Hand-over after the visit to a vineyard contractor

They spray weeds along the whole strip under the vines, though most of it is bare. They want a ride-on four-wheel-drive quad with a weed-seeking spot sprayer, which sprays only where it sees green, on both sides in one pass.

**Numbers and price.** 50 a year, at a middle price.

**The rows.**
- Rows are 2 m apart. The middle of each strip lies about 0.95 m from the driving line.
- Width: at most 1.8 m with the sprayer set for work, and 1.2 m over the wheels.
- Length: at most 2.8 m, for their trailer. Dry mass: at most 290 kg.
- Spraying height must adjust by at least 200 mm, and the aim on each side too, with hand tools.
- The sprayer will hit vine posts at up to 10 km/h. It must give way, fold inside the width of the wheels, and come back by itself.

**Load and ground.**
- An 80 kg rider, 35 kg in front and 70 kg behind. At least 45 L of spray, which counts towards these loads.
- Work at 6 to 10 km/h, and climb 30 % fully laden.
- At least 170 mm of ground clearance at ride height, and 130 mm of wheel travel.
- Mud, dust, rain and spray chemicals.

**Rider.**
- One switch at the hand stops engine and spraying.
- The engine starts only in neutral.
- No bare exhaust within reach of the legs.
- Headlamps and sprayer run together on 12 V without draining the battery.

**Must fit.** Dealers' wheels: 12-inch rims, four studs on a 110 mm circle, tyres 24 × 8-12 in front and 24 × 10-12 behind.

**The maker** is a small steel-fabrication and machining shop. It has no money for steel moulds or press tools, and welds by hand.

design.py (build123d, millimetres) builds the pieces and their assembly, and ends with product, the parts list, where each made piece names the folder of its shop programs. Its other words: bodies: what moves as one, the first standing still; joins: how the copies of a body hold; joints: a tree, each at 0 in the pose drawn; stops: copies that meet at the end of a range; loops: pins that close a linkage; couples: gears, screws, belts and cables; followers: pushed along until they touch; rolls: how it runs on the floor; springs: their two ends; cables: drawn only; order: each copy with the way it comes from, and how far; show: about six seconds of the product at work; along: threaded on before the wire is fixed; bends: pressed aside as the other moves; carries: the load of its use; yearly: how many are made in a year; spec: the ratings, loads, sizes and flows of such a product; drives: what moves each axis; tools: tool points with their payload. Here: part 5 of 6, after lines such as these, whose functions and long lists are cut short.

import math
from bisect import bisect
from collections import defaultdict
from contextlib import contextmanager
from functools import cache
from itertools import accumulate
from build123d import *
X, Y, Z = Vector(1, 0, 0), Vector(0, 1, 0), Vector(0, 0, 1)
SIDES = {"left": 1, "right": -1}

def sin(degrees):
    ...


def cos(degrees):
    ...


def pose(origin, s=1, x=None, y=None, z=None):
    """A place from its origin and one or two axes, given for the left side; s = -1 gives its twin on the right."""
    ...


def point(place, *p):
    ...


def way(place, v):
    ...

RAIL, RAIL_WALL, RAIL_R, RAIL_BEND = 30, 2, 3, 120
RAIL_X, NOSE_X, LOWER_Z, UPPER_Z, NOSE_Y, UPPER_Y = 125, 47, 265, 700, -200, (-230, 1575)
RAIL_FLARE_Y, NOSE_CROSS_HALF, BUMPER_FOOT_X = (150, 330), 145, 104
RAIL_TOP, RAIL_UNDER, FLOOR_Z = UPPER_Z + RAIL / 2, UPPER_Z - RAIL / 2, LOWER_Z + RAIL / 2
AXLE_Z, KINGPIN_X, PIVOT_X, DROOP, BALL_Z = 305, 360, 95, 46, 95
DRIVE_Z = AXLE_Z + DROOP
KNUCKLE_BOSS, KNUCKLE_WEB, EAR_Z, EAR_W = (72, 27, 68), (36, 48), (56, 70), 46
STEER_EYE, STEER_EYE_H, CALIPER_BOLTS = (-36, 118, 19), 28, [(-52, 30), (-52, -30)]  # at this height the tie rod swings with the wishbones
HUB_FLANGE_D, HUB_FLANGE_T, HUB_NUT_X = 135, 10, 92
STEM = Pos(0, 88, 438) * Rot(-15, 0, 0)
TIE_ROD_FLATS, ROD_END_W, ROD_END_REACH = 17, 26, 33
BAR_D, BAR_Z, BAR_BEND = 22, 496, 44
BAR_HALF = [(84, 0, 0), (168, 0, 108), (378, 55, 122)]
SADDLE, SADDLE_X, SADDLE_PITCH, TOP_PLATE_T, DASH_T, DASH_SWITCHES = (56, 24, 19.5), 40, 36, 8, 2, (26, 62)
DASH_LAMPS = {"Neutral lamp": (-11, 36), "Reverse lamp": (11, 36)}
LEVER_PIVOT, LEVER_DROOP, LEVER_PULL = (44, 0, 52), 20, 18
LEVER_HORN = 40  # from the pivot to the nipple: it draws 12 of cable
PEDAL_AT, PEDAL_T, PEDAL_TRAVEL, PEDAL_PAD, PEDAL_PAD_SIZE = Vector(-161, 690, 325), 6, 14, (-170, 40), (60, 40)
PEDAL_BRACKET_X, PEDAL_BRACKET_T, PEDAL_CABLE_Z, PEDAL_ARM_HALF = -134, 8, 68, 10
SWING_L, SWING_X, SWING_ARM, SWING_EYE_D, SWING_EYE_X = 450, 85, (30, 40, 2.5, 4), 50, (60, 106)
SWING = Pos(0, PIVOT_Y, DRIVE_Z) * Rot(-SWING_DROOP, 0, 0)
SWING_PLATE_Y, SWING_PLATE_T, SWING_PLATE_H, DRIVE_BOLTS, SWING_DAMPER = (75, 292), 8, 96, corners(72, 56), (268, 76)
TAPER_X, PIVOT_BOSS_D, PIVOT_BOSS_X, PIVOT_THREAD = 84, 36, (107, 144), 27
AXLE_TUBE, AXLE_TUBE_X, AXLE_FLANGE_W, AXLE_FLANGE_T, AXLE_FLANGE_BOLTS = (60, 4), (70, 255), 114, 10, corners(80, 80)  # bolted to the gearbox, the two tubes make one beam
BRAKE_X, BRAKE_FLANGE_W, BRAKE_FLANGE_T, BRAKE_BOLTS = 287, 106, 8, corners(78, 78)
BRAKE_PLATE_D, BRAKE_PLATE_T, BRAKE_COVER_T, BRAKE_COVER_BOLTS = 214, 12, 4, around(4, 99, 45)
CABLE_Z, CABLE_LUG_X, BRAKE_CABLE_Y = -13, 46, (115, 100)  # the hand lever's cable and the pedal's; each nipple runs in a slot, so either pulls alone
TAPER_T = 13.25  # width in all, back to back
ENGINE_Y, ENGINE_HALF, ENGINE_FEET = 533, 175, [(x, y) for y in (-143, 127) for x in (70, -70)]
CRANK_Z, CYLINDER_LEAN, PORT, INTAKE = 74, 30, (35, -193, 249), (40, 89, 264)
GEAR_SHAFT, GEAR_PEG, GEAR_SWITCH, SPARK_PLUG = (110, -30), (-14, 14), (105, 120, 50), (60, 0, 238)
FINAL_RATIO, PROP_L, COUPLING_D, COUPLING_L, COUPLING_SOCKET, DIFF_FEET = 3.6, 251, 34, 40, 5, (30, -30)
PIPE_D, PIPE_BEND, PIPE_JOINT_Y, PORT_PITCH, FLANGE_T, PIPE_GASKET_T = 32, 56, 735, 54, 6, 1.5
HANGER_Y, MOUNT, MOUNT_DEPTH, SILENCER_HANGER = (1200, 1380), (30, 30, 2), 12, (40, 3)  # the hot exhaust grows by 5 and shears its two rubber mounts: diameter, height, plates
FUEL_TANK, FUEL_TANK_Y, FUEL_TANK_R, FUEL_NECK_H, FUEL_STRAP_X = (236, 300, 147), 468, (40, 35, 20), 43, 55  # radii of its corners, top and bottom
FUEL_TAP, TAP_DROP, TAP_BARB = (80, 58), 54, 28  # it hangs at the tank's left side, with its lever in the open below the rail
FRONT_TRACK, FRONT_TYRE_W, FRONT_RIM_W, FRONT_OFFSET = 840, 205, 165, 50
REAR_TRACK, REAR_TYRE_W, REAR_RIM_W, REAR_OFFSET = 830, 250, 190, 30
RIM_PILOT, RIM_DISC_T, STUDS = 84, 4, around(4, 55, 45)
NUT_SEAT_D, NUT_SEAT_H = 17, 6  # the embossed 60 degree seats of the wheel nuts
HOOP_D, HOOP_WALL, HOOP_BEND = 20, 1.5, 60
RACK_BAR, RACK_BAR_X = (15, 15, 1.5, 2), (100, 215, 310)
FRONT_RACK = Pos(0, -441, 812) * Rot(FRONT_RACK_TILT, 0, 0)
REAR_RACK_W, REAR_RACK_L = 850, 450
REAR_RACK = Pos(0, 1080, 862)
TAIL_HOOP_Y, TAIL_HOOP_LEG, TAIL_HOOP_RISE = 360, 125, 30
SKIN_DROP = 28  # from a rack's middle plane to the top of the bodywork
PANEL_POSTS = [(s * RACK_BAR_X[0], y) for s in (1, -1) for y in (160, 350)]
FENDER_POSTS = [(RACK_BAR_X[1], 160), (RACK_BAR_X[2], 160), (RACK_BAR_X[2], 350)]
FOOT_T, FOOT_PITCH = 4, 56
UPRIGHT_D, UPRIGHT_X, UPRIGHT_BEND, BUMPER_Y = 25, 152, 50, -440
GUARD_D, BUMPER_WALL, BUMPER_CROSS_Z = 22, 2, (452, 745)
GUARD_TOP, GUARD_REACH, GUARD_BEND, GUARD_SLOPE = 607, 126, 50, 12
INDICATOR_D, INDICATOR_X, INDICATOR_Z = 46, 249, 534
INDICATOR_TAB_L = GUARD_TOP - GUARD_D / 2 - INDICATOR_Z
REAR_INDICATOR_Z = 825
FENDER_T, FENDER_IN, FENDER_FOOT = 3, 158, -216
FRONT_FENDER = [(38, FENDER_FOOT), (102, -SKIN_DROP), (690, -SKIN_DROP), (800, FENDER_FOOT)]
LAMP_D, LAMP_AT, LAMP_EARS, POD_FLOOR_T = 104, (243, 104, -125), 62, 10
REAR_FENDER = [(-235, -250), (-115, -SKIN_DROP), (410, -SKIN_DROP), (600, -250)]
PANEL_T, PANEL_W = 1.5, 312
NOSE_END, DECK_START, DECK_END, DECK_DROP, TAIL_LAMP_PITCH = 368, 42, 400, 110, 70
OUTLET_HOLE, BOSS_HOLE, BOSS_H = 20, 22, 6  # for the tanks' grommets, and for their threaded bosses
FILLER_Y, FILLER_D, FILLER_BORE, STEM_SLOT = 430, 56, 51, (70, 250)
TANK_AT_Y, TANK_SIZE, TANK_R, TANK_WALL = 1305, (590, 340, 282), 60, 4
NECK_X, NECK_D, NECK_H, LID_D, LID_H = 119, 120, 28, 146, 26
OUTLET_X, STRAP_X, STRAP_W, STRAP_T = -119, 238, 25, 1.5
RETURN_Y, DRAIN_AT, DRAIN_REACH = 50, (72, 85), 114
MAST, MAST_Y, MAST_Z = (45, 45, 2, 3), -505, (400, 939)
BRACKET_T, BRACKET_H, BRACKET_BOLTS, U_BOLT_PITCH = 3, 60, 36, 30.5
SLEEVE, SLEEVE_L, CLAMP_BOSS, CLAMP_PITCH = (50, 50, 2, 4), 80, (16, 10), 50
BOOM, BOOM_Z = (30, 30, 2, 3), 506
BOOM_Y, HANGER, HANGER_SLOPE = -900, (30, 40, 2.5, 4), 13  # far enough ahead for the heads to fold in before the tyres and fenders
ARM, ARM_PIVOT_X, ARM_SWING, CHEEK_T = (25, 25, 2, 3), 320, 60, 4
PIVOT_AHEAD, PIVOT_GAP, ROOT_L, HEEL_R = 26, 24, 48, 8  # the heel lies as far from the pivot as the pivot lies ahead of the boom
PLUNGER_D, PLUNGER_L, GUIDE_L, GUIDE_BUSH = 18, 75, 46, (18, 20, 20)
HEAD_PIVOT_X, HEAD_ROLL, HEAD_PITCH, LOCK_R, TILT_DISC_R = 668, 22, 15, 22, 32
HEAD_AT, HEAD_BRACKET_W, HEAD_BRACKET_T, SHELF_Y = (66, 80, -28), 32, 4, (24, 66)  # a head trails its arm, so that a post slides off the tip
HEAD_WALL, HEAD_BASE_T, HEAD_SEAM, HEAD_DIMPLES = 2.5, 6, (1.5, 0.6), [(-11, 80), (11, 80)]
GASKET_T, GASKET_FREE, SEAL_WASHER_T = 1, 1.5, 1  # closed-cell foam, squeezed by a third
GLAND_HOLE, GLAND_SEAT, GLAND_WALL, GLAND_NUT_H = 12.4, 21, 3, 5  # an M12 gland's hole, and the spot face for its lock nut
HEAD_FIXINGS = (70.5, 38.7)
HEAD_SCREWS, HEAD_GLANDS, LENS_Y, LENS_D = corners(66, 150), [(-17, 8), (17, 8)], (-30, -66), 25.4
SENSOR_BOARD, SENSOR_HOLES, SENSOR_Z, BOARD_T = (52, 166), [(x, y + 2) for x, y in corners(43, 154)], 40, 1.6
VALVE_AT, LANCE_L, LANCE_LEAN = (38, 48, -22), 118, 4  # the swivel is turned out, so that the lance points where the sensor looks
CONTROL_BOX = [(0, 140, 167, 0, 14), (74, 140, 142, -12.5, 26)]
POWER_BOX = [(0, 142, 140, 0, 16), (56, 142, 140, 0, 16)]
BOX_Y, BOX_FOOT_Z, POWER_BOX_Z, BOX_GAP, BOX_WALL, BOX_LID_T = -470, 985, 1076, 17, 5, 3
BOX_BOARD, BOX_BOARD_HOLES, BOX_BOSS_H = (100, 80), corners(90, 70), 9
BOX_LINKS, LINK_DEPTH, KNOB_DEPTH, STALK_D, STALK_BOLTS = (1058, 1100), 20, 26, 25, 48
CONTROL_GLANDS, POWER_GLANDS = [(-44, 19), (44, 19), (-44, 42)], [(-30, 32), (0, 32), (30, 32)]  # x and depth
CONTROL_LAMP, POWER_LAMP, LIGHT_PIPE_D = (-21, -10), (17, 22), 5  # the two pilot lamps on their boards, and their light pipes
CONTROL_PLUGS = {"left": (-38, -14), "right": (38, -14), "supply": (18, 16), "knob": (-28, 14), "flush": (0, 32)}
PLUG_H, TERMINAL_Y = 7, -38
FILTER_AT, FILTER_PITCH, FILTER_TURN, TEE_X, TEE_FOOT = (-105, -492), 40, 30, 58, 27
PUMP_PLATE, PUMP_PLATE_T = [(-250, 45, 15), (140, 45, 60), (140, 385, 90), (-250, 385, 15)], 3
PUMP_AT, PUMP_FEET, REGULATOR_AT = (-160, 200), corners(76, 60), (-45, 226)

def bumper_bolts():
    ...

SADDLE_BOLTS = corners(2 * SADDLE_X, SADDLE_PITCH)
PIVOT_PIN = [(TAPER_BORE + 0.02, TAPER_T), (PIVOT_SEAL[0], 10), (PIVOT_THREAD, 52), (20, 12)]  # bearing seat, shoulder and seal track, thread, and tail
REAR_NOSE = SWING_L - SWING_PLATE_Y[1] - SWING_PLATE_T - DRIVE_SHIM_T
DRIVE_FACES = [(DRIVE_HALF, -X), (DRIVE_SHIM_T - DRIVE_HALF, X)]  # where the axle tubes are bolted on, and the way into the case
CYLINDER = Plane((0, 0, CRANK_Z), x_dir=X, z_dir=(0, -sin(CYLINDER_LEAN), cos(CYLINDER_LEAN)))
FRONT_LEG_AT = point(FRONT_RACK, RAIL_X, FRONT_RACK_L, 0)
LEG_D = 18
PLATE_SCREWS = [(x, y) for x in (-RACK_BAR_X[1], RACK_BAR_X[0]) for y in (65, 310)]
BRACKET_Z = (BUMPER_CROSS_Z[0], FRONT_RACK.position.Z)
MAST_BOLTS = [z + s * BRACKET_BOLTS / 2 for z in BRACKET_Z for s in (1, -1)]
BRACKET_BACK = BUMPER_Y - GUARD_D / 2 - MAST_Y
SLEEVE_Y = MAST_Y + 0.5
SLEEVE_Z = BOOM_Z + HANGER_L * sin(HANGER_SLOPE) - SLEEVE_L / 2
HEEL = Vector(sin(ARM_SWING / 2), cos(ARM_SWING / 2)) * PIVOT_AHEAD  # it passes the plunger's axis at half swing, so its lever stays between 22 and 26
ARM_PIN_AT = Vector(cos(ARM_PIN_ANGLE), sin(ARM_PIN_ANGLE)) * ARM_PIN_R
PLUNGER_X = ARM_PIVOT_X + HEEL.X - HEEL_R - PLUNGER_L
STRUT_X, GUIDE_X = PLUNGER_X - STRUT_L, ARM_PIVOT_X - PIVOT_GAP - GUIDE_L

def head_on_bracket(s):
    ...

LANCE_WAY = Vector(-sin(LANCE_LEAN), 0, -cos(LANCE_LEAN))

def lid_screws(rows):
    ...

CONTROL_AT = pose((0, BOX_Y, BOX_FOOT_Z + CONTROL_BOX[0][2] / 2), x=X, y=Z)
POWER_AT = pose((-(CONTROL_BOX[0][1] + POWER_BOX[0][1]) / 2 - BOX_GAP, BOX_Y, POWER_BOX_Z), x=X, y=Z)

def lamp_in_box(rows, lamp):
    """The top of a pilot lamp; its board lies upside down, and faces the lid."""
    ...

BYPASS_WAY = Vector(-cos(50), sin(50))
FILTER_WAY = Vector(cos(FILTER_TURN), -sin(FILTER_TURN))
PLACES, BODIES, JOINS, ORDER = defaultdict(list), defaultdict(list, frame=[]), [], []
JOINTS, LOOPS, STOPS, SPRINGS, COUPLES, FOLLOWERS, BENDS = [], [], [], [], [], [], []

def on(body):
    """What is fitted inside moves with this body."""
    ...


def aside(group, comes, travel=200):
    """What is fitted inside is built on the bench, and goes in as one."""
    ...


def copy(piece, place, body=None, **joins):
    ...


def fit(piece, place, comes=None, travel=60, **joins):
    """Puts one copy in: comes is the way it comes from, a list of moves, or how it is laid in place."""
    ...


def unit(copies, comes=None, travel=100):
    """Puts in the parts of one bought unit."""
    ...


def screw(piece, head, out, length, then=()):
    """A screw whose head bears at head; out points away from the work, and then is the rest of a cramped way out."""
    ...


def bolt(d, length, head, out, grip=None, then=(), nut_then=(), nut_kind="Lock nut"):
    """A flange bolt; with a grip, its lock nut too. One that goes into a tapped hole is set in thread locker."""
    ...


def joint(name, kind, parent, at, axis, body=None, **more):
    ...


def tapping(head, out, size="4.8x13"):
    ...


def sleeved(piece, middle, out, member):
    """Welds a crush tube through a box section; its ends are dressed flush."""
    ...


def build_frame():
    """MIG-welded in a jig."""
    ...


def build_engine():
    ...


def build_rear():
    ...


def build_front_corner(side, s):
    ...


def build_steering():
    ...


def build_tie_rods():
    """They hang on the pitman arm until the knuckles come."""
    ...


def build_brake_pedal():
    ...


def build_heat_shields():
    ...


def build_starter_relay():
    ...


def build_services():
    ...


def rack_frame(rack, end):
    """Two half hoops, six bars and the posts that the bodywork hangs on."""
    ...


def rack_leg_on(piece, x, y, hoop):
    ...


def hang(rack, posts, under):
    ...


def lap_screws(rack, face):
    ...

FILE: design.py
def build_front_carrier():
    rack, feet = FRONT_RACK, []
    up, back = way(rack, Z), way(rack, Y)
    with aside("front carrier", Z, 620):
        hoops = rack_frame(rack, "Front")
        left = fit("Left upright", Pos(0, 0, 0), -Z, 30, weld=hoops[0])
        crosses = [fit("Bumper cross", pose((-UPRIGHT_X, BUMPER_Y, z), z=X, x=Z), -X, 30, weld=left) for z in BUMPER_CROSS_Z]
        right = fit("Right upright", Pos(0, 0, 0), [-X * 20, -Z * 60], weld=[hoops[1], *crosses])
        fit("Filter tab", Pos(*FILTER_AT, BUMPER_CROSS_Z[1] + GUARD_D / 2), -Y, 70, weld=crosses[1])
        for s, upright, hoop in zip((1, -1), (left, right), hoops):
            guard = fit("Bumper hoop", pose((UPRIGHT_X, BUMPER_Y, GUARD_TOP), s, x=X, y=Z), X * s, 30, weld=upright)
            fit("Indicator tab", pose((s * INDICATOR_X, BUMPER_Y + 1.5, INDICATOR_Z), x=X, y=Z), -Y, 30, weld=guard)
            fit("Rack foot", pose((s * BUMPER_FOOT_X, NOSE_Y - RAIL - FOOT_T, LOWER_Z), z=Y, x=X), Y, 30, weld=upright)
            feet += rack_leg_on("Front rack leg", s * FRONT_LEG_AT.X, FRONT_LEG_AT.Y, hoop)
        fit("Nose panel", rack, -up, 40)
        hang(rack, PANEL_POSTS, PANEL_T)
        for side, s in SIDES.items():
            fit("Indicator", pose((s * INDICATOR_X, BUMPER_Y - 1.5, INDICATOR_Z), z=-Y), -Y, 30)
            fit("Lock nut M6", pose((s * INDICATOR_X, BUMPER_Y + 1.5, INDICATOR_Z), z=Y), Y, 14)
            fit(f"{side.title()} front fender", rack, X * s, 360)
            with aside(f"{side} lamp", back, 80):
                fit(f"{side.title()} lamp pod", rack)
                at = rack * pose(Vector(LAMP_AT) + Y * POD_FLOOR_T, s, z=-Y, x=X)
                unit([copy("Headlamp", at), copy("Headlamp glass", at)], back, 40)
                for k in (1, -1):
                    tapping(point(at, k * LAMP_EARS, 0, -2), back, "2.9x9.5")
            hang(rack, [(s * x, y) for x, y in FENDER_POSTS[:2]], FENDER_T + 5)
            hang(rack, [(s * x, y) for x, y in FENDER_POSTS[2:]], FENDER_T)
    for head in feet:
        bolt(8, 45, head, Z, RAIL + FOOT_T, nut_then=[Y * (math.copysign(50, head.Y - FRONT_LEG_AT.Y) - head.Y), X * math.copysign(400, head.X)])
    for x in bumper_bolts():
        bolt(8, 45, Vector(x, NOSE_Y - RAIL - FOOT_T, LOWER_Z), -Y, RAIL + FOOT_T)
    lap_screws(rack, FRONT_FENDER[:1:-1])


def build_rear_carrier():
    rack, feet = REAR_RACK, []
    with aside("rear carrier", Z, 320):
        hoops = rack_frame(rack, "Rear")
        fit("Tail hoop", rack * Pos(0, TAIL_HOOP_Y, 0) * Rot(TAIL_HOOP_RISE, 0, 0), Z, 40, weld=hoops)
        for s, hoop in zip((1, -1), hoops):
            for y in (0, REAR_RACK_L):
                feet += rack_leg_on("Rear rack leg", s * RAIL_X, rack.position.Y + y, hoop)
            at = pose((RAIL_X + LEG_D / 2 + INDICATOR_TAB_L, rack.position.Y + REAR_RACK_L - 1.5, REAR_INDICATOR_Z), s, y=-X, z=Y)
            fit("Indicator tab", at, Y, 30, weld=f"Rear rack leg-{len(PLACES['Rear rack leg'])}")
            fit("Indicator", at * Pos(0, 0, 3), Y, 30)
            fit("Lock nut M6", at * Rot(180, 0, 0), -Y, 14)
        with aside("deck", -Z, 160):
            fit("Rear deck", rack)
            at = rack * pose((0, DECK_END + PANEL_T / 2, -SKIN_DROP - PANEL_T / 2 - DECK_DROP / 2), z=Y, x=X)
            fit("Tail lamp", at, Y, 20)
            for k in (1, -1):
                fit("Lock nut M6", at * pose((k * TAIL_LAMP_PITCH / 2, 0, -PANEL_T), z=-Z), -Y, 14)
        hang(rack, PANEL_POSTS, PANEL_T)
        for side, s in SIDES.items():
            fit(f"{side.title()} rear fender", rack, -Z, 160)
            hang(rack, [(s * x, y) for x, y in FENDER_POSTS], FENDER_T)
    for head in feet:
        bolt(8, 45, head, Z, RAIL + FOOT_T)
    lap_screws(rack, REAR_FENDER[:2])


def control_place(s):
    """On the bar's outer straight: z outward along it, x forward and a little down."""
    run = (Vector(BAR_HALF[2]) - Vector(BAR_HALF[1])).normalized()
    ahead = Vector(0, -cos(LEVER_DROOP + 15), -sin(LEVER_DROOP + 15))
    return STEM * Pos(0, 0, BAR_Z) * pose(BAR_HALF[1], s, z=run, x=ahead - run * ahead.dot(run))


def build_handlebar():
    up, reach = way(STEM, Z), SADDLE[2] + 0.5
    with on("steering"):
        for s in (1, -1):
            fit("Bar clamp", STEM * pose((s * SADDLE_X, 0, BAR_Z - reach), x=Y, z=Z), up, 30)
        bar = fit("Handlebar", STEM * Pos(0, 0, BAR_Z), up, 40)
        for s in (1, -1):
            fit("Bar clamp", STEM * pose((s * SADDLE_X, 0, BAR_Z + reach), x=Y, z=-Z), up, 30)
        dash = STEM * Pos(0, 0, BAR_Z + reach + DASH_T)
        with aside("dash", up, 60):
            fit("Dash plate", dash * Pos(0, 0, -DASH_T))
            for piece, at in DASH_LAMPS.items():
                fit(piece, dash * Pos(*at), up, 35)
                fit("Lamp nut", dash * pose((*at, -DASH_T), z=-Z), -up, 35)
            for piece, d, s in (("Key switch", 20, -1), ("Toggle switch", 12, 1)):
                fit(piece, dash * Pos(s * DASH_SWITCHES[0], DASH_SWITCHES[1], 0), up, 35)
                fit(f"Jam nut M{d}", dash * pose((s * DASH_SWITCHES[0], DASH_SWITCHES[1], -DASH_T), z=-Z), -up, 35)
        for x, y in SADDLE_BOLTS:
            bolt(8, 50, point(dash, x, y, 0), up)
        for s, holder, lever, control in ((1, "Brake perch", "Rear brake lever", "Switch cluster"), (-1, "Master cylinder", "Front brake lever", "Thumb throttle")):
            at = control_place(s)
            out = way(at, Z)
            unit([copy(holder, at, clamp=bar), copy(lever, at, lever.lower())], out, 260)
            fit(control, at, out, 170, clamp=bar)
            fit("Grip", at, out, 130, press=bar)
            joint(lever.lower(), "hinge", "steering", point(at, LEVER_PIVOT), -way(at, Y), range=[0, LEVER_PULL], holds_by="hand")  # the brake's own spring returns it


def build_wheels():
    for side, s in SIDES.items():
        for end, body, at, offset in (("Front", f"{side} wheel", pose((FRONT_TRACK / 2, 0, AXLE_Z), s, z=X, x=Y), FRONT_OFFSET), ("Rear", "rear axle", SWING * pose((REAR_TRACK / 2, SWING_L, 0), s, z=X, x=Y), REAR_OFFSET)):
            with on(body):
                unit([copy(f"{end} rim", at), copy(f"{end} tyre", pose(at.position, z=-X, x=-Z))], X * s, 260)
                for x, y in STUDS:
                    fit("Wheel nut", at * Pos(x, y, offset + NUT_SEAT_H), X * s, 24)


def board(piece, at, holes):
    """A board whose parts face +z of at, and whose screws come from there."""
    fit(piece, at, way(at, Z), 90)
    for x, y in holes:
        tapping(point(at, x, y, BOARD_T), way(at, Z), "2.9x9.5")

def build_head(side, s):
    head, arm = f"{side} head", f"{side} arm"
    pivot = Vector(s * HEAD_PIVOT_X, BOOM_Y + ARM[1] / 2, BOOM_Z)
    bracket = Pos(pivot) * Rot(0, -s * HEAD_ROLL, 0)
    at = bracket * head_on_bracket(s)
    up = way(at, Z)
    with on(head), aside(head, Y, 60):
        base = fit("Head base", at)
        for y in HEAD_FIXINGS:
            fit("Insert", at * pose((0, y, 0), z=-Z), -up, 15, press=base)  # knurled, and set hot
        for y in LENS_Y:
            fit("Lens", at * Pos(0, y, 5), -up, 15, glue=base)
        for x, y in HEAD_GLANDS:
            fit("Gland", at * pose((x, y, 0), z=-Z), -up, 15)
            fit("Gland nut", at * Pos(x, y, GLAND_WALL), up, 15)
        fit("Sensor board", at * Pos(0, 0, SENSOR_Z + BOARD_T) * Rot(0, 180, 0), up, 30)
        for x, y in SENSOR_HOLES:
            tapping(point(at, x, y, SENSOR_Z + BOARD_T), up, "2.9x9.5")
        fit("Head gasket", at * Pos(0, 0, HEAD_BASE_T + GASKET_T / 2), up, 60)
        fit("Head shell", at * Pos(0, 0, HEAD_BASE_T + GASKET_T), up, 60)
        for x, y in HEAD_SCREWS:
            tapping(point(at, x, y, 0), -up, "2.9x16")
        holder = fit(f"{side.title()} head bracket", bracket, -up, 130)
        fit(f"{side.title()} spray valve", at, X * s, 80)
        for y in HEAD_FIXINGS:
            bolt(6, 16, point(at, 0, y, -HEAD_BRACKET_T - 2), -up)
    with on(arm):
        bolt(8, 25, pivot + Y * HEAD_BRACKET_T, Y)
        lock = bolt(6, 25, pivot + Y * HEAD_BRACKET_T - X * s * LOCK_R, Y)
    ends = [k * 90 - HEAD_ROLL for k in (-1, 1)]
    joint(f"{side} head tilt", "hinge", arm, pivot, -Y * s, head, range=ends, holds_by=[lock, holder])
    STOPS.extend({"joint": f"{side} head tilt", "at": end, "between": [holder, lock]} for end in ends)


def build_boom():
    cheeks, clamps = [], []
    with aside("mast", -Y, 120):
        mast = fit("Mast", Pos(0, MAST_Y, MAST_Z[0]))
        for z in MAST_BOLTS:
            sleeved("Mast crush tube", (0, MAST_Y, z), X, mast)
        cap = fit("Mast cap", Pos(0, MAST_Y, MAST_Z[1]), Z, weld=mast)
        stalk = fit("Box stalk", Pos(0, MAST_Y, MAST_Z[1] + BRACKET_T), Z, weld=cap)
        fit("Box plate", Pos(0, MAST_Y, BOX_FOOT_Z - BRACKET_T), Z, weld=stalk)
        with on("boom"):
            with aside("boom", -Z, 260):
                sleeve = fit("Boom sleeve", Pos(0, SLEEVE_Y, SLEEVE_Z))
                bosses = [Vector(0, SLEEVE_Y + SLEEVE[1] / 2, SLEEVE_Z + (SLEEVE_L + k * CLAMP_PITCH) / 2) for k in (1, -1)]
                for at in bosses:
                    fit("Clamp boss", pose(at, z=Y), Y, weld=sleeve)
                hanger = fit("Boom hanger", pose((0, BOOM_Y + BOOM[1] / 2, BOOM_Z), z=(0, cos(HANGER_SLOPE), sin(HANGER_SLOPE)), x=(0, -sin(HANGER_SLOPE), cos(HANGER_SLOPE))), -Y, weld=sleeve)
                tube = fit("Boom tube", pose((0, BOOM_Y, BOOM_Z), z=X, x=Z), -Y, weld=hanger)
                for s in (1, -1):
                    guide = fit("Plunger guide", pose((GUIDE_X, BOOM_Y, BOOM_Z), s, z=X, x=Z), X * s, weld=tube)
                    cheeks.append([fit("Boom cheek", pose((ARM_PIVOT_X, BOOM_Y - PIVOT_AHEAD, BOOM_Z + k * (BOOM[0] + CHEEK_T) / 2), s, x=X, y=Y), Z * k, weld=[tube, guide]) for k in (1, -1)])
            for k, at in enumerate(bosses, 1):
                with aside(f"clamp screw {k}", Y, 23):
                    clamps.append(fit("Bolt M8x20", pose((0, MAST_Y + MAST[1] / 2 + 20, at.Z), z=Y)))
                    fit("Jam nut M8", pose(at + Y * CLAMP_BOSS[1], z=Y), -Y, 20)
    return mast, sleeve, clamps, cheeks


def build_sprayer():
    brackets = []
    for z in BRACKET_Z:
        brackets.append(fit("Mast bracket", Pos(0, MAST_Y, z), -Y, 40))
        fit("U bolt", Pos(0, BUMPER_Y + GUARD_D / 2 if z < 500 else FRONT_RACK.position.Y + HOOP_D / 2, z), Y, 50)
        for k in (1, -1):
            fit("Lock nut M8", pose((0, MAST_Y + BRACKET_BACK - BRACKET_T, z + k * U_BOLT_PITCH / 2), z=-Y), -Y, 20)
    mast, sleeve, clamps, cheeks = build_boom()
    for z in MAST_BOLTS:
        bolt(8, 65, Vector(MAST[0] / 2 + BRACKET_T, MAST_Y, z), X, MAST[0] + 2 * BRACKET_T)
    ends = [BRACKET_Z[0] + BRACKET_H / 2 - SLEEVE_Z, BRACKET_Z[1] - BRACKET_H / 2 - SLEEVE_Z - SLEEVE_L]
    joint("boom height", "slide", "frame", (0, MAST_Y, SLEEVE_Z + SLEEVE_L / 2), Z, "boom", range=ends, holds_by=[clamps[0], mast])
    STOPS.extend({"joint": "boom height", "at": end, "between": [sleeve, bracket]} for end, bracket in zip(ends, brackets))
    for number, ((side, s), (cheek, _)) in enumerate(zip(SIDES.items(), cheeks), 1):
        arm, plunger, pivot = f"{side} arm", f"{side} plunger", Vector(s * ARM_PIVOT_X, BOOM_Y - PIVOT_AHEAD, BOOM_Z)
        in_tube = lambda x: pose((x, BOOM_Y, BOOM_Z), s, z=X, x=Z)
        with on("boom"):
            for x in (1, GUIDE_L - 1 - GUIDE_BUSH[2]):
                fit("Guide bush", in_tube(GUIDE_X + x), X * s, 60, press=f"Plunger guide-{number}")
            with aside(f"{side} strut", X * s, 200):
                unit([copy("Gas spring tube", in_tube(STRUT_X)), copy("Gas spring rod", in_tube(STRUT_X), plunger)])
                with on(plunger):
                    pin = fit("Plunger", in_tube(PLUNGER_X), X * s, 12)  # set in thread locker; its face is greased
            fit("Strut pin", Pos(s * STRUT_X, BOOM_Y, BOOM_Z), Z, 35, press="Boom tube-1")
        with on(arm), aside(arm, X * s, 60):
            root = fit("Arm root", pose((ARM_PIVOT_X, BOOM_Y - PIVOT_AHEAD, BOOM_Z), s, x=X, y=Y))
            tube = fit("Boom arm", pose((ARM_PIVOT_X + ROOT_L, BOOM_Y, BOOM_Z), s, z=X, y=Y), X * s, weld=root)
            for piece, x in (("Pivot crush tube", HEAD_PIVOT_X), ("Lock crush tube", HEAD_PIVOT_X - LOCK_R)):
                sleeved(piece, (s * x, BOOM_Y, BOOM_Z), Y, tube)
        with on("boom"):
            for k in (1, -1):
                fit("Arm washer", pose(pivot + Z * k * (ARM[0] / 2 + 0.05), z=Z * k), -Y, 30)
            bolt(8, 50, pivot + Z * (BOOM[0] / 2 + CHEEK_T), Z, BOOM[0] + 2 * CHEEK_T)  # its lock nut is set so that the arm swings freely
        with on(arm):
            stop = fit("Arm pin", Pos(pivot + Vector(s * ARM_PIN_AT.X, ARM_PIN_AT.Y)), Z, 45, press=root)
        joint(f"{side} breakaway", "hinge", "boom", pivot, Z * s, arm, range=[0, ARM_SWING])
        joint(plunger, "slide", "boom", in_tube(GUIDE_X + GUIDE_L / 2).position, X * s, range=[-2 * HEEL.X - 1, 0])
        STOPS.extend({"joint": f"{side} breakaway", "at": end, "between": [stop, cheek]} for end in (0, ARM_SWING))
        FOLLOWERS.append({"joint": plunger, "between": [pin, root], "toward": 1})
        build_head(side, s)
    with on("boom"):
        fit("Hose tee", Pos(TEE_X, BOOM_Y, BOOM_Z + BOOM[0] / 2), Z)
        tapping(Vector(TEE_X + TEE_FOOT, BOOM_Y, BOOM_Z + BOOM[0] / 2 + 3), Z)


def build_boxes():
    fit("Control box", CONTROL_AT, Z)
    for s in (1, -1):
        fit("Sealing washer", Pos(s * STALK_BOLTS / 2, MAST_Y, BOX_FOOT_Z + BOX_WALL), Z, 15)
        bolt(6, 20, Vector(s * STALK_BOLTS / 2, MAST_Y, BOX_FOOT_Z - BRACKET_T), -Z, BRACKET_T + BOX_WALL + SEAL_WASHER_T)
    wall = -CONTROL_BOX[0][1] / 2
    for z in BOX_LINKS:
        fit("Sealing washer", pose((wall + BOX_WALL, BOX_Y - LINK_DEPTH, z), z=X), X, 15)
        screw("Bolt M6x40", Vector(wall + BOX_WALL + SEAL_WASHER_T, BOX_Y - LINK_DEPTH, z), X, 40)
        fit("Box spacer", pose((wall, BOX_Y - LINK_DEPTH, z), z=-X), -X, 40)
    fit("Power box", POWER_AT, -X, 40)
    for z in BOX_LINKS:
        fit("Sealing washer", pose((wall - BOX_GAP - BOX_WALL, BOX_Y - LINK_DEPTH, z), z=-X), -X, 16)
        fit("Lock nut M6", pose((wall - BOX_GAP - BOX_WALL - SEAL_WASHER_T, BOX_Y - LINK_DEPTH, z), z=-X), -X, 16)
    fit("Sensitivity knob", CONTROL_AT * pose((-wall, 0, KNOB_DEPTH), z=X), X, 30)
    fit("Jam nut M12", CONTROL_AT * pose((-wall - BOX_WALL, 0, KNOB_DEPTH), z=-X), -X, 20)
    for name, at, rows, glands, lamp in (("Control", CONTROL_AT, CONTROL_BOX, CONTROL_GLANDS, CONTROL_LAMP), ("Power", POWER_AT, POWER_BOX, POWER_GLANDS, POWER_LAMP)):
        for x, z in glands:
            fit("Gland", at * pose((x, -rows[0][2] / 2, z), z=-Y), -Z, 12)
            fit("Gland nut", at * pose((x, GLAND_WALL - rows[0][2] / 2, z), z=Y), [Z * 8, Y * 90])
        board(f"{name} board", at * Pos(0, rows[1][3], rows[1][0] - BOX_WALL - BOX_BOSS_H) * Rot(0, 180, 0), BOX_BOARD_HOLES)
        fit(f"{name} gasket", at * Pos(0, 0, -GASKET_T / 2), Y, 30)
        outside = at * Pos(0, 0, -GASKET_T - BOX_LID_T)
        if name == "Control":
            with aside("control lid", Y, 50):
                fit("Control lid", outside)
                fit("Toggle switch", outside * pose((0, 30, 0), z=-Z), Y, 30)
                fit("Jam nut M12", outside * Pos(0, 30, BOX_LID_T), -Y, 25)
        else:
            fit("Power lid", outside, Y, 30)
        fit(f"{name} light pipe", at * Pos(*tuple(lamp_in_box(rows, lamp))[:2]), Y, 80, glue=f"{name} lid-1")
        for x, y in lid_screws(rows):
            tapping(point(outside, x, y, 0), Y, "2.9x13")


def build_plumbing():
    at, up = FRONT_RACK * Pos(0, 0, RACK_BAR[1] / 2 + PUMP_PLATE_T), way(FRONT_RACK, Z)
    with aside("pump", up, 90):
        fit("Pump plate", at * Pos(0, 0, -PUMP_PLATE_T))
        fit("Spray pump", at * Pos(*PUMP_AT), up)
        for x, y in PUMP_FEET:
            bolt(5, 16, point(at, PUMP_AT[0] + x, PUMP_AT[1] + y, 5), up, 5 + PUMP_PLATE_T)
        unit([copy(piece, at * Pos(*REGULATOR_AT)) for piece in ("Pressure regulator", "Pressure gauge")], up, 60)
        for s in (1, -1):
            tapping(point(at, REGULATOR_AT[0] + s * 24, REGULATOR_AT[1], 5), up)
    for x, y in PLATE_SCREWS:
        tapping(point(at, x, y, 0), up)
    top = Vector(*FILTER_AT, BUMPER_CROSS_Z[1] + GUARD_D / 2)
    unit([copy("Filter head", Pos(top)), copy("Filter bowl", Pos(top))], -Y, 90)
    for s in (1, -1):
        bolt(6, 16, top + Vector(s * FILTER_PITCH / 2, 0, BRACKET_T), Z)
    at = Pos(0, TANK_AT_Y, REAR_RACK.position.Z + RACK_BAR[1] / 2)
    with aside("spray tank", Z, 120):
        tank = fit("Spray tank", at)
        fit("Tank boss", at * pose(DRAIN_AT, z=-Z), -Z, 30, weld=tank)
        fit("Drain valve", at * Pos(*DRAIN_AT, -BOSS_H), -Z, 30)
    for s, hoop in zip((1, -1), ("Rear rack hoop-1", "Rear rack hoop-2")):
        fit("Tank strap", REAR_RACK * Pos(s * STRAP_X, 0, 0), "tied", tie=[tank, hoop])  # a cam buckle draws it tight
    for name, y in (("outlet", 0), ("return", RETURN_Y)):
        mouth = at * Pos(OUTLET_X, y, TANK_SIZE[2])
        unit([elbow := copy(f"Tank {name}", mouth), copy(f"{name.title()} grommet", mouth, press=[tank, elbow])], Z, 300)
    fit("Tank neck", at * Pos(NECK_X, 0, TANK_SIZE[2]), Z, weld=tank)
    fit("Tank lid", at * Pos(NECK_X, 0, TANK_SIZE[2] + NECK_H), Z, 40)


build_frame()
build_steering()
build_tie_rods()
build_brake_pedal()
build_heat_shields()
build_starter_relay()
build_engine()
build_rear()
for side, s in SIDES.items():
    build_front_corner(side, s)
build_services()
build_front_carrier()
build_rear_carrier()
build_handlebar()
build_wheels()
build_sprayer()
build_boxes()
build_plumbing()


# ---------------------------------------------------------------- Cables and hoses
CABLES = []
LEAD, LIVE, HOSE, PALE_HOSE, PALE_LEAD = "black rubber", "#b02020 rubber", "#202226 rubber", "#cdd3da rubber", "#9da2a9 rubber"


def cable(d, finish, *route, s=1):
    """A route is made of points (given for the left side, as in pose), of ports (a point and the way the cable runs there), and of the bodies that carry what follows."""
    body, stations = "frame", []
    for item in route:
        if isinstance(item, str):
            body = item
        else:
            stations.append((body, Vector(item[0]), Vector(item[1])) if len(item) == 2 else (body, Vector(s * item[0], *item[1:]), None))
    through = []
    for k, (body, at, heading) in enumerate(stations):
        heading = heading or (at - stations[k - 1][1]).normalized() + (stations[k + 1][1] - at).normalized()
        through.append([body, list(at), list(heading.normalized())])
    CABLES.append({"d": d, "finish": finish, "through": through})


def port(place, at, heading):
    return point(place, at), way(place, heading)


def at_copy(name):
    piece, _, number = name.rpartition("-")
    return PLACES[piece][int(number) - 1]


def gland(number, inward):
    """Both mouths of a cable gland, in the order that the cable meets them."""
    at = at_copy(f"Gland-{number}")
    return [port(at, Z * z, Z * (-1 if inward else 1)) for z in (24, -9)[::1 if inward else -1]]


def wire_quad():
    regulator, fuses, ignition, coil, relay, battery, engine, tail, brake = (at_copy(f"{piece}-1") for piece in (
        "Voltage regulator", "Fuse box", "Ignition unit", "Ignition coil", "Starter relay", "Battery", "Crankcase", "Tail lamp", "Brake plate"))
    key, master, left_bar, right_bar = at_copy("Key switch-1"), at_copy("Toggle switch-1"), control_place(1), control_place(-1)
    cable(7, LIVE, port(battery, (30, 52, 162), X), (90, 800, 666), (90, 776, 639), (86, 772, 575), (78, 750, 532), port(relay, (31, -20, 18), -X))
    cable(7, LIVE, port(relay, (12, 10, 36), Z), (48, 680, 498), (56, 620, 532), (36, 583, 542), port(engine, (0, 46, 197), -X))
    cable(7, LEAD, port(battery, (30, -52, 162), X), (-15, 800, 666), (-14, 776, 637), (-18, 777, 540), (-36, 755, 440), port(engine, (-50, ENGINE_HALF, 50), -Y))
    cable(7, LEAD, port(engine, (76, -ENGINE_HALF, 40), -Y), (84, 310, 410), (92, 250, 480), (90, 150, 520), (86, 116, 610), (70, 112, 700), (20, 60, 724), (-50, -60, 728), port(regulator, (14, 33, 11), -Y))  # the engine's leads pass the header on the left
    cable(4, LIVE, port(regulator, (10, -33, 10), -Y), (-42, -236, 738), port(fuses, (-20, -33, 26), Y))
    cable(6, LIVE, port(relay, (16, -22, 36), Z), (96, 670, 505), (114, 560, 530), (114, 470, 530), (112, 330, 505), (102, 160, 522), (98, 126, 610), (86, 120, 700), (70, 70, 742), (40, -70, 748), port(fuses, (24, 33, 26), -Y))
    cable(4, LEAD, port(fuses, (20, -33, 26), -Y), (42, -236, 740), port(ignition, (-12, -33, 14), Y))
    cable(4, LEAD, port(engine, (88, -ENGINE_HALF, 40), -Y), (94, 310, 408), (100, 250, 476), (98, 148, 512), (96, 112, 610), (84, 104, 700), (74, 50, 724), port(ignition, (-6, 33, 10), -Y))
    neutral, reverse = (at_copy(f"{lamp}-1") for lamp in DASH_LAMPS)
    selector = lambda z: port(engine, Vector(GEAR_SWITCH) + Vector(16, 0, z), X)
    cable(3, LEAD, selector(3), (140, 658, 416), (124, 685, 480), port(relay, (0, -22, 36), -Z))
    cable(4, LEAD, selector(-3), (146, 642, 416), (132, 634, 490), (115, 590, 538), (115, 500, 539), (119, 330, 514), (108, 160, 526), (104, 134, 610), (76, 132, 700),
          (40, 134, 770), (22, 201, 822), "steering", (12, 239, 868), port(reverse, (0, -3, -24), Z))
    cable(3, LEAD, "steering", port(neutral, (-2, -2, -24), -Z), (0, 244, 891), port(reverse, (2, 2, -24), Z))
    cable(3, LEAD, "steering", port(key, (5, -3, -30), -Z), (-16, 250, 874), port(neutral, (-2, 2, -24), Z))
    cable(4, LEAD, port(ignition, (12, 33, 10), Y), (96, 60, 728), (98, 128, 696), (104, 180, 664), port(coil, (8, -30, 24), Y))
    cable(7, LEAD, port(coil, (0, 30, 26), Y), (124, 380, 640), port(engine * Location(CYLINDER), Vector(SPARK_PLUG) + X * 30, -X))
    cable(5, LEAD, port(fuses, (12, 33, 26), Y), (40, -20, 775), (24, 128, 790), (-26, 198, 857), "steering", (-25, 240, 867), port(key, -Z * 30, Z))
    cable(3, LEAD, "steering", port(key, (0, 6, -30), -Z), (0, 272, 874), port(master, -Z * 24, Z))
    cable(3, LEAD, "steering", port(master, (3, 0, -24), -Z), (62, 268, 882), (135, 250, 940), (212, 280, 970), port(left_bar, (-10, 26, 79), -Y))
    cable(6, LEAD, "steering", port(left_bar, (0, 26, 79), Y), (205, 265, 960), (90, 170, 900), "frame", (24, 140, 830), (40, 80, 780), (44, -20, 738), (26, -90, 732), port(fuses, (18, 33, 14), -Y))
    cable(3, LEAD, "steering", port(right_bar, (50, 0, -34), -Z), (-60, 108, 950), "frame", (-14, 108, 830), (-26, 70, 780), (-20, -40, 750), port(fuses, (-14, 33, 26), -Y))
    for k, s in enumerate((1, -1), 1):
        cable(5, LEAD, port(fuses, (s * 8, -33, 8), -Y), (60, -262, 722), (160, -245, 722), (222, -222, 702), port(at_copy(f"Headlamp-{k}"), -Z * 52, Z), s=s)
        cable(4, LEAD, port(fuses, (s * 20, -33, 8), -Y), (70, -290, 680), (190, -360, 560), port(at_copy(f"Indicator-{k}"), -Z * 14, Z), s=s)
        cable(4, LEAD, port(tail, (s * 65, 0, 7), X * s), (112, 1489, 806), (170, 1494, 834), port(at_copy(f"Indicator-{k + 2}"), -Z * 14, Z), s=s)
    cable(6, LEAD, port(fuses, (-22, 33, 8), Y), (-60, -70, 728), (-120, 120, 722), (-128, 330, 719), (-128, 570, 719), (-105, 622, 717), (-100, 690, 690), (-100, 777, 679), (-90, 980, 676), (-40, 1200, 760), port(tail, (-3, 0, 0), Z))
    cable(3, LEAD, "swingarm", port(brake, (-26, 80, -26), -Z), (-200, 1250, 350), (-110, 1180, 365), (30, 1160, 420), "frame", (60, 1320, 500), (44, 1370, 690), (12, 1420, 768), port(tail, (3.5, 0, 0), Z))
    cable(6, LEAD, "steering", port(right_bar, (0, -24, 79), -Y), (-205, 265, 960), (-90, 170, 900), "frame", (-24, 140, 830), (-10, 108, 740), (30, 125, 690), (84, 210, 668), (99, 330, 674), (110, 430, 678), (122, 520, 678), (112, 560, 662), port(engine, (68, 36, 300), -X))
    at_brake = lambda y: [port(brake, (x, y, CABLE_Z), -X) for x in (CABLE_LUG_X + 4, 7)]
    nipple = Vector(LEVER_PIVOT) + Vector(LEVER_HORN, 0, -8)
    cable(6, LEAD, "rear brake lever", port(left_bar, nipple, -Z), "steering", port(left_bar, nipple - Z * 42, -Z), (70, 112, 935), "frame", (10, 125, 830), (20, 102, 720), (-30, 104, 600), (-104, 200, 515), (-126, 400, 515), (-132, 540, 520), (-148, 760, 490),
          "swingarm", (-175, 930, 455), (-255, 1080, 436), *at_brake(BRAKE_CABLE_Y[0]))
    clevis = PEDAL_AT + Vector(0, PEDAL_ARM_HALF + 1, PEDAL_CABLE_Z)
    cable(6, LEAD, "brake pedal", (clevis, Y), "frame", (clevis + Y * 44, Y), (clevis + Y * 56, Y), (-155, 830, 400), "swingarm", (-178, 930, 412), (-255, 1080, 418), *at_brake(BRAKE_CABLE_Y[1]))
    down = {1: [(-50, 120, 945), "frame", (-2, 105, 830), (6, 98, 700), (35, 70, 570)], -1: [(62, 112, 935), "frame", (18, 100, 830), (26, 100, 700), (40, 60, 560)]}
    for k, (side, s) in enumerate(SIDES.items(), 1):
        cable(8, HOSE, "steering", port(right_bar, (39, s * 9, -22), -Z), *down[s], (95, -55, 505), f"{side} upper arm", (160, -210, 450),  # a free loop, for full lock at full droop
              f"{side} knuckle", (310, -65, 340), port(at_copy(f"Caliper-{k}"), (KNUCKLE_WEB[1] - 20, -92, 0), X), s=s)
    cable(8, HOSE, port(at_copy("Fuel tap-1"), -Z * (TAP_DROP + TAP_BARB), -Z), (97, 539, 586), (93, 574, 572), port(engine, (68, 54, 219), -X))


def wire_sprayer():
    fuses, pump, regulator, power, control = (at_copy(f"{piece}-1") for piece in ("Fuse box", "Spray pump", "Pressure regulator", "Power board", "Control board"))
    terminal = lambda k, s: port(power, (-POWER_GLANDS[k][0], TERMINAL_Y, BOARD_T + 4), Y * s)
    plug = lambda board, at, s: port(board, (*at, BOARD_T + PLUG_H), Z * s)
    cable(6, LEAD, port(fuses, (0, 33, 26), Y), (10, -69, 764), (20, -8, 830), (-2, -80, 886), (-48, -401, 850), (-116, -485, 915), *gland(10, True), terminal(2, 1))
    cable(6, LEAD, terminal(0, -1), *gland(8, False), (-200, -470, 900), (-172, -405, 868), port(pump, (0, -112, 40), Y))
    cable(6, LEAD, terminal(1, -1), *gland(9, False), (-140, -515, 930), (-75, -520, 915), *gland(7, True), (-28, -494, 1041), plug(control, CONTROL_PLUGS["supply"], -1))
    cable(3, LEAD, port(at_copy("Sensitivity knob-1"), -Z * 20, -Z), plug(control, CONTROL_PLUGS["knob"], -1))
    cable(3, LEAD, port(at_copy("Toggle switch-2"), -Z * 24, -Z), plug(control, CONTROL_PLUGS["flush"], -1))
    slack = {1: [(70, -490, 592), (120, -500, 550), (91, -512, 500), (50, -570, 510), (32, -680, 542)],
             -1: [(56, -474, 568), (123, -490, 526), (148, -500, 494), (110, -506, 458), (66, -530, 480), (40, -600, 524), (32, -700, 540)]}
    for k, (side, s) in enumerate(SIDES.items()):
        head, board, main, out = at_copy(f"Head base-{k + 1}"), at_copy(f"Sensor board-{k + 1}"), (1, 4)[k], (2, 3)[k]
        cable(6, PALE_LEAD, plug(control, CONTROL_PLUGS[side], 1), *gland(6 - k, False), (40, -470, 861), (34, -468, 770), (12, -468, 660), "boom", *slack[s], (32, -800, 524), (48, -858, 512), (104, -876, 506), (170, -879, 506), (262, -876, 506),
              f"{side} arm", (410, -872, 506), (560, -876, 502), (632, -850, 474), f"{side} head", (696, -812, 436), *gland(main, True), plug(board, (s * HEAD_GLANDS[1][0], HEAD_GLANDS[1][1]), -1), s=s)
        cable(4, LEAD, f"{side} head", plug(board, (-s * HEAD_GLANDS[1][0], HEAD_GLANDS[1][1]), 1), *gland(out, False), port(head, (s * 22, -10, -56), (s * 0.3, -1, 0)), port(head, (s * 33, -28, -39), (s * 0.3, 0, 1)),
              port(head, (s * 38, -10, -22), Y), port(head, (s * VALVE_AT[0], VALVE_AT[1] - 14, VALVE_AT[2]), Y))
    tee, strainer = at_copy("Hose tee-1"), at_copy("Filter head-1")
    cable(13, HOSE, port(at_copy("Tank outlet-1"), (-34, 0, 16), -X), (-300, 1300, 1172), (-385, 1290, 1120), (-385, 1230, 990), (-320, 1090, 895), (-180, 960, 840), (-170, 800, 700), (-168, 480, 690), (-178, 300, 815),
          (-190, 80, 835), (-240, -40, 865), (-285, -240, 868), port(pump, (-58, -70, 36), X))
    cable(13, HOSE, port(pump, (58, -70, 36), X), port(regulator, (0, -34, 18), Y))
    cable(13, HOSE, port(regulator, Z * 18 + BYPASS_WAY * 36, BYPASS_WAY), (-128, -100, 864), (-168, 80, 850), (-176, 300, 834), (-184, 480, 700), (-186, 800, 706), (-198, 955, 846), (-338, 1085, 898), (-402, 1250, 980), (-392, 1338, 1115),
          (-300, 1352, 1172), port(at_copy("Tank return-1"), (-34, 0, 16), X))
    cable(13, HOSE, port(regulator, (0, 50, 18), Y), (5, -116, 862), (55, -180, 858), (-10, -350, 845), (-140, -395, 842), (-245, -400, 835), (-262, -410, 775), port(strainer, -Z * 18 - FILTER_WAY * 62, FILTER_WAY))
    cable(10, PALE_HOSE, port(strainer, -Z * 18 + FILTER_WAY * 62, FILTER_WAY), (7, -572, 721), (50, -700, 680), "boom", (62, -862, 640), port(tee, Z * 36, -Z))
    loops = {1: [(124, -888, 542), (173, -866, 503), (169, -864, 448), (122, -864, 415), (71, -864, 440), (52, -862, 501), (92, -860, 556), (156, -860, 550)],
             -1: [(-2, -915, 562), (-22, -925, 603), (-64, -934, 599), (-80, -936, 562), (-44, -926, 534), (24, -892, 536), (96, -866, 520), (164, -866, 514)]}
    for k, (side, s) in enumerate(SIDES.items()):
        barb = Vector(VALVE_AT) + LANCE_WAY * 70 - X * 26
        cable(10, PALE_HOSE, "boom", port(tee, (s * 18, 0, 16), X * s), *loops[s], (240, -866, 531), f"{side} arm", (445, -858, 464), (520, -862, 492), (590, -830, 494), (655, -770, 462),
              f"{side} head", port(at_copy(f"Head base-{k + 1}"), (s * barb.X, barb.Y, barb.Z), X * s), s=s)


wire_quad()
wire_sprayer()


# ---------------------------------------------------------------- What each piece is
PIECES = {}
BLACK, RED, ZINC = "#1c1c1e paint", "#d8434e plastic", "zinc steel"


def made(material, finish, *names, **more):
    PIECES.update({name: {"folder": name.lower().replace(" ", "_"), "material": material, "finish": finish, **more} for name in names})


def bought(sold_as, *parts):
    """Each part: name, material, finish, grams, and its threads if it has any."""
    for name, material, finish, grams, *threads in parts:
        PIECES[name] = {"bought": sold_as, "material": material, "finish": finish, "grams": grams, **({"threads": threads} if threads else {})}


def thread(male, d, pitch, start, along, length):
    return {"male": male, "d": d, "pitch": pitch, "from": list(Vector(start)), "to": list(Vector(start) + along * length)}


made("structural steel S355", BLACK, "Lower rail", "Upper rail", "Nose cross", "Short cross", "Floor cross", "Upper cross", "Airbox cross", "Stem cross", "Portal cross", "Outrigger", "Wishbone post", "Rear post", "Rear stay",
     "Wishbone", "Lower wishbone", "Ball joint boss", "Pivot eye", "Floating eye", "Pivot boss", "Stem spigot", "Stem tube", "Stem top plate", "Stem housing", "Stem plate", "Stop pin", "Pitman arm", "Handlebar", "Tie rod",
     "Swing eye", "Swing arm", "Swing plate", "Torque tube", "Swing tab", "Boot spigot", "Axle tube", "Axle flange", "Bearing cup", "Brake flange", "Prop coupling", "Prop tube", "Front prop tube", "Wishbone tab", "Front damper tab", "Rear damper tab", "Engine bearer", "Drive bearer",
     "Brake pedal", "Pedal pad", "Pedal bracket", "Pedal cable tab", "Pedal spring lug")
made("mild steel S235", BLACK, "Battery bar", "Battery tray", "Battery shelf", "Cover boss", "Relay plate")
made("mild steel S235", "#4a4644 paint", "Exhaust pipe", "Link pipe", "Exhaust flange", "Silencer shell", "Silencer end", "Silencer baffle", "Tail pipe", "Silencer hanger")
made("structural steel S355", ZINC, "Stem spacer", "Stem bush sleeve", "Stem bush cap", "Axle spacer", "Drive shim", "Flange shim", "Front drive shim", "Front spring collar", "Rear spring collar")
made("steel C45", ZINC, "Pivot sleeve", "Front hub", "Rear hub", "Pivot pin")
made("alloy steel 42CrMo4", "blackened steel", "Rear axle")
made("alloy steel 42CrMo4", BLACK, "Left knuckle", "Right knuckle")  # investment-cast, then quenched and tempered
made("stainless steel 420", "stainless steel", "Brake disc")
made("spring steel", "#2a2a2c paint", "Front spring", "Rear spring", "Pedal spring")
made("acetal (POM)", "black plastic", "Stem bush")
made("aluminium 6061-T6", "black anodised aluminium", "Bar clamp")
made("aluminium 5052-H32", BLACK, "Footwell", "Dash plate", "Skid plate", "Electrics plate")
made("PA12", "black plastic", "Airbox")
made("aluminium 5052-H32", "aluminium", "Airbox lid", "Exhaust shield", "Exhaust guard", "Exhaust joint guard", "Tank shield")
bought("aluminium spacer 5.3 x 12 x 6", ("Shield spacer", "aluminium", "aluminium", 1.5))
bought("rubber intake boot, 44 bore, 38 long", ("Intake boot", "rubber NBR", "black rubber", 28))
bought("worm-drive hose clip 40 to 60, 9 wide, DIN 3017", ("Boot clip", "stainless steel", "stainless steel", 20))
made("HDPE", "#26262a plastic", "Fuel tank")
bought("spin-weld filler neck, 56 thread", ("Filler neck", "HDPE", "#26262a plastic", 50, thread(True, FILLER_D, 4, (0, 0, FUEL_NECK_H), -Z, 12)))

PIECES["Pivot pin"]["threads"] = [thread(True, PIVOT_THREAD, 1.5, (0, 0, TAPER_T + PIVOT_PIN[1][1]), Z, PIVOT_PIN[2][1])]
PIECES["Pivot boss"]["threads"] = [thread(False, PIVOT_THREAD, 1.5, (0, 0, 0), Z, PIVOT_BOSS_X[1] - PIVOT_BOSS_X[0])]

STEEL, ALLOY, ALLOY_LOOK = "steel", "aluminium A380", "#8f9294 paint"
for name in list(PLACES):
    kind, _, size = name.rpartition(" ")
    if kind == "Bolt":
        d, length = map(int, size[1:].split("x"))
        bought(f"hex flange bolt M{d} x {length}, class 8.8, zinc plated, DIN 6921", (name, "steel, class 8.8", ZINC, round(0.0062 * d * d * (length + 2.8 * d), 1), thread(True, d, {5: 0.8, 6: 1, 8: 1.25, 10: 1.5}[d], (0, 0, -1), -Z, length - 1)))
    elif name == f"Jam nut M{PIVOT_THREAD}":
        bought(f"thin nut {size} x 1.5, DIN 439", (name, STEEL, ZINC, 90, thread(False, PIVOT_THREAD, 1.5, (0, 0, 0), Z, PIVOT_THREAD / 2)))
    elif kind in ("Lock nut", "Jam nut", "Washer", "Screw"):
        fine = "x1.5" * (size in ("M16", "M20") and kind != "Washer")
        PIECES[name] = {"bought": {"Lock nut": "ISO10511", "Jam nut": "ISO4035", "Washer": "ISO7089", "Screw": "TAPPING"}[kind] + f" {size}{fine}"}
PIECES["Bolt M8x25"]["bought"] += ", with a nylon thread lock patch to DIN 267-28"  # the heads' pivots
bought("button head screw M8 x 16, class 10.9, ISO 7380, with thread lock coating to DIN 267-27", ("Disc screw", "steel, class 10.9", ZINC, 9, thread(True, 8, 1.25, (0, 0, 0), -Z, 16)))
PIECES.update({"Insert": {"bought": "INSERT M6x10"}, "Airbox insert": {"bought": "INSERT M5x10"}, "Gland": {"bought": "GLAND M12", "finish": "black plastic"}})
bought("sealed ball bearing 6005-2RS, 25 x 47 x 12", ("Stem bearing outer", "bearing steel 100Cr6", "ground steel", 52), ("Stem bearing inner", "bearing steel 100Cr6", "ground steel", 28))
bought("wheel stud M10 x 1.25 x 30, hexagon head, class 10.9", ("Wheel stud", STEEL, ZINC, 29, thread(True, 10, 1.25, (0, 0, 0), -Z, 30)))
bought("wheel nut M10 x 1.25 with 60 degree cone, 17 across flats, class 10", ("Wheel nut", STEEL, ZINC, 15, thread(False, 10, 1.25, (0, 0, -3.5), Z, 12.5)))
bought("sealed double-row wheel bearing DAC 30 x 55 x 32", ("Hub bearing outer", "bearing steel 100Cr6", "ground steel", 190), ("Hub bearing inner", "bearing steel 100Cr6", "ground steel", 100))
bought("sealed ball bearing 6206-2RS, 30 x 62 x 16", ("Axle bearing outer", "bearing steel 100Cr6", "ground steel", 135), ("Axle bearing inner", "bearing steel 100Cr6", "ground steel", 65))
bought("taper roller bearing 30203, 17 x 40 x 13.25", ("Taper outer ring", "bearing steel 100Cr6", "ground steel", 25), ("Taper inner ring", "bearing steel 100Cr6 ring and rollers, pressed steel cage", "ground steel", 50))
bought("bore circlip DIN 472 55 x 2, groove 58 x 2.15", ("Hub circlip", "spring steel", "blackened steel", 9))
bought("bore circlip DIN 472 47 x 1.75, groove 49.5 x 1.85", ("Stem circlip", "spring steel", "blackened steel", 6))
bought("bore circlip DIN 472 62 x 2, groove 65 x 2.15", ("Axle circlip", "spring steel", "blackened steel", 11))
PIECES["Hub circlip"]["flexible"] = PIECES["Stem circlip"]["flexible"] = PIECES["Axle circlip"]["flexible"] = True
bought("support ring 52 x 62 x 2 for a bearing's outer ring", ("Axle shim ring", "spring steel", "ground steel", 14))
bought("shaft seal 25 x 40 x 7, NBR, with dust lip", ("Pivot seal", "rubber NBR", "black rubber", 9))
bought("sealing end cap 30 x 6, NBR on steel", ("Pivot cap", "rubber NBR", "black rubber", 6))
bought("grease nipple DIN 71412 A, M6", ("Grease nipple", STEEL, ZINC, 3, thread(True, 6, 1, (0, 0, 0), -Z, 5.5)))
bought("shaft seal 38 x 62 x 7, NBR, with dust lip", ("Axle seal", "rubber NBR", "black rubber", 20))
bought("inner ring 30 x 38 x 20, hardened, and plunge-ground as a seal's track, with lead-in chamfers", ("Seal ring", "bearing steel 100Cr6", "ground steel", 65))
bought("flanged plain bush 16 x 18 x 17, flange 24, plastic", ("Pivot bush", "filled pa6 with solid lubricant", "dark grey plastic", 1.6))
bought("shim washer 10.2 x 22, stainless, from a set of 0.5 to 1.5 in steps of 0.1", ("Pivot shim", "stainless steel", "stainless steel", 2.4))
bought("ATV ball joint, M16 x 1.5 shank, 1:8 taper stud with M12 end, 22 degrees each way", ("Ball joint housing", STEEL, ZINC, 160, thread(True, 16, 1.5, (-18, 0, 0), -X, 32)),
       ("Ball joint stud", STEEL, "blackened steel", 85, thread(True, 12, 1.75, (0, 0, EAR_Z[1] - BALL_Z - 12), -Z, 17.5)))
for end, hand in (("Rod end", "right"), ("Left-hand rod end", "left")):
    bought(f"high-misalignment rod end M12 {hand}-hand, male, bore 10, 30 degrees each way", (f"{end} eye", STEEL, ZINC, 70, thread(True, 12, 1.75, (20, 0, 0), X, ROD_END_REACH + 2)), (f"{end} ball", "bearing steel", "chrome", 38))
bought("thin nut M12 left-hand, ISO 4035", ("Left-hand jam nut", STEEL, ZINC, 8, thread(False, 12, 1.75, (0, 0, 0), Z, 6)))
for end, grams in (("Front", 850), ("Rear", 1100)):
    bought(f"ATV {end.lower()} damper, 275 between eyes at ride height, stroke 96", (f"{end} damper body", STEEL, BLACK, grams), (f"{end} damper rod", STEEL, "chrome", 380))
bought("ATV half-shaft with booted constant-velocity joints", ("Half-shaft", STEEL, BLACK, 1150), ("Inner joint", STEEL, BLACK, 720), ("Joint boot", "rubber CR", "black rubber", 70),
       ("Outer joint", STEEL, BLACK, 850, thread(True, 16, 1.5, (0, 0, HUB_NUT_X - 1), Z, 26)))
bought("ATV hydraulic brake caliper with pads, for a 190 x 4 disc", ("Caliper", ALLOY, ALLOY_LOOK, 750, *[thread(False, 8, 1.25, (KNUCKLE_WEB[1], *at), X, 18) for at in CALIPER_BOLTS]))

bought("ATV front bevel gearbox 3.6:1 with limited-slip differential", ("Front drive case", ALLOY, ALLOY_LOOK, 3200, *[thread(False, 10, 1.5, (0, y, FLOOR_Z - DRIVE_Z), Z, 20) for y in DIFF_FEET]),
       ("Front drive pinion", STEEL, "ground steel", 600), ("Front drive output", STEEL, "ground steel", 1450))
bought("ATV rear bevel gearbox 3.6:1, with flanges for both axle tubes and a hollow output with six splines 32 x 38", ("Rear drive pinion", STEEL, "ground steel", 800), ("Rear drive output", STEEL, "ground steel", 2300),
       ("Rear drive case", ALLOY, ALLOY_LOOK, 4500, *[thread(False, 10, 1.5, (x, -REAR_NOSE, z), Y, 20) for x, z in DRIVE_BOLTS], *[thread(False, 10, 1.5, (x, *at), into, 22) for x, into in DRIVE_FACES for at in AXLE_FLANGE_BOLTS]))
bought("sealed ATV drum brake 160 mm for hand and foot cables, splined hub, with stop-lamp switch", ("Brake drum", "cast iron", "blackened steel", 2500), ("Brake cover", ALLOY, BLACK, 450),
       ("Brake plate", ALLOY, ALLOY_LOOK, 1500, *[thread(False, d, pitch, at, Z, BRAKE_PLATE_T) for d, pitch, spots in ((10, 1.5, BRAKE_BOLTS), (6, 1, BRAKE_COVER_BOLTS)) for at in spots]))
bought("rubber bellows for a drive shaft, cuffs 70 bore, 130 long", ("Drive boot", "rubber CR", "black rubber", 150))
bought("worm-drive hose clip 60 to 80, 9 wide, DIN 3017", ("Drive boot clip", "stainless steel", "stainless steel", 26))
bought("universal joint 56 mm with splined yokes, 350 N m", ("Engine yoke", STEEL, "blackened steel", 380), ("Shaft yoke", STEEL, "blackened steel", 380), ("Joint cross", STEEL, "ground steel", 130))
bought("ATV petrol motor, one cylinder, 348 cc, 16 kW, 27 N m, with centrifugal clutch, five-speed and reverse gearbox, neutral and reverse switch, alternator 12 V 200 W, crank pickup, spark plug and electric starter, without recoil starter",
       ("Crankcase", ALLOY, ALLOY_LOOK, 35500, *[thread(False, 10, 1.5, (x, y, FLOOR_Z - DRIVE_Z), Z, 22) for x, y in ENGINE_FEET]),
       ("Cylinder", ALLOY, "#6e7072 paint", 10000, *[thread(False, 6, 1, Vector(PORT) + X * s * PORT_PITCH / 2, Y, 18) for s in (1, -1)]), ("Carburettor", ALLOY, "aluminium", 900),
       ("Starter motor", STEEL, BLACK, 1700), ("Range lever", STEEL, BLACK, 350), ("Gear pedal", STEEL, BLACK, 300), ("Gear switch", "PA6", "black plastic", 30),
       ("Output shaft", STEEL, "ground steel", 1750))
bought("clamp-on front brake master cylinder with lever and stop-lamp switch, for a 22 mm bar", ("Master cylinder", ALLOY, BLACK, 300), ("Front brake lever", ALLOY, "aluminium", 70))
bought("clamp-on cable brake lever with parking lock and perch, for a 22 mm bar", ("Brake perch", ALLOY, BLACK, 110), ("Rear brake lever", ALLOY, "aluminium", 70))
bought("clamp-on handlebar switch cluster 12 V: engine stop, lamps, starter, indicators left and right", ("Switch cluster", "PA6", "black plastic", 160))
bought("clamp-on thumb throttle for a 22 mm bar", ("Thumb throttle", ALLOY, BLACK, 210))
bought("handlebar grip for a 22 mm bar", ("Grip", "rubber NR", "black rubber", 70))
bought("sealed key switch 12 V 20 A, M20 x 1.5", ("Key switch", "zinc", "black plastic", 70, thread(True, 20, 1.5, (0, 0, 0), -Z, 18)))
bought("sealed toggle switch 12 V 15 A, M12", ("Toggle switch", "brass", "black plastic", 25, thread(True, 12, 1.75, (0, 0, 0), -Z, 14)))
for lamp, colour in zip(DASH_LAMPS, ("green", "red")):
    bought(f"panel indicator lamp 12 mm, LED, 12 V DC, {colour}, IP67", (lamp, "brass", f"{colour} plastic", 12, thread(True, 12, 1, (0, 0, 0), -Z, 22)))
bought("panel nut M12 x 1", ("Lamp nut", "brass", "nickel", 1.7, thread(False, 12, 1, (0, 0, 0), Z, 2.5)))
bought("foam air filter element 124 x 126 x 30", ("Air filter", "foam", "#d9a93a foam", 20))
bought("vented fuel cap for a 56 neck", ("Fuel cap", "PA6", "black plastic", 45, thread(False, FILLER_D, 4, (0, 0, 0), -Z, 11)))
bought("spin-weld tank boss, M14 x 1.5", ("Tank boss", "HDPE", "black plastic", 6, thread(False, 14, 1.5, (0, 0, -TANK_WALL), Z, TANK_WALL + BOSS_H)))
bought("fuel tap M14 x 1.5 with long stem, side lever, union nut, strainer, sealing ring and hose barb", ("Fuel tap", "zinc", "zinc steel", 140, thread(True, 14, 1.5, (0, 0, 0), Z, 9)))
bought("fuel tank strap, 25 mm webbing with cam buckle", ("Fuel strap", "fabric", "black fabric", 60))
bought("sealed lead battery 12 V 14 Ah, YTX14AH", ("Battery", "PP", "black plastic", 4900))
for d, pitch, grams in ((6, 1, 2.5), (8, 1.25, 5.5)):
    bought(f"all-metal lock nut M{d}, ISO 7042", (f"All-metal nut M{d}", STEEL, ZINC, grams, thread(False, d, pitch, (0, 0, 0), Z, d)))
bought("exhaust flange gasket, 28 bore, holes 54 apart, soft copper 1.5", ("Exhaust gasket", "copper", "copper", 22))
bought("silicone exhaust mount 30 x 30 for 230 C, stud M8 x 20 and tapped hole M8 x 12, 17 N/mm in shear", ("Mount rubber", "silicone", "#a8452e rubber", 20),
       ("Mount nut plate", STEEL, ZINC, 16, thread(False, 8, 1.25, (0, 0, 0), Z, MOUNT_DEPTH)), ("Mount stud plate", STEEL, ZINC, 18, thread(True, 8, 1.25, (0, 0, MOUNT[1]), Z, 20)))
for name, length, grams in (("Header wrap", 4, 130), ("Link wrap", 2, 65)):
    bought(f"basalt exhaust wrap 50 mm x {length} m, with steel ties", (name, "fabric", "#5c5344 fabric", grams))
bought("rubber battery strap", ("Battery strap", "rubber EPDM", "black rubber", 35))
bought("regulator and rectifier 12 V 200 W", ("Voltage regulator", ALLOY, "aluminium", 260))
bought("capacitor-discharge ignition unit 12 V", ("Ignition unit", "PA6", "black plastic", 170))
bought("starter relay 12 V 150 A with 30 A main fuse, both ends of its 3 A coil on its plug", ("Starter relay", "PA6", "black plastic", 190))
bought("sealed fuse box 12 V for five blade fuses, with plug-in flasher relay for 2 x 10 W", ("Fuse box", "PA6", "black plastic", 140), ("Flasher relay", "PA6", "black plastic", 30))
bought("ignition coil for a capacitor-discharge unit, 25 kV, with lead and plug cap", ("Ignition coil", "PA6", "black plastic", 230))
made("mild steel S235", BLACK, "Front rack hoop", "Rear rack hoop", "Tail hoop", "Front rack bar", "Rear rack bar", "Rack post", "Front rack leg", "Rear rack leg", "Rack foot",
     "Left upright", "Right upright", "Bumper cross", "Bumper hoop", "Indicator tab")
made("PP", RED, "Left front fender", "Right front fender", "Left rear fender", "Right rear fender")
made("PA12", "#d8434e paint", "Left lamp pod", "Right lamp pod")
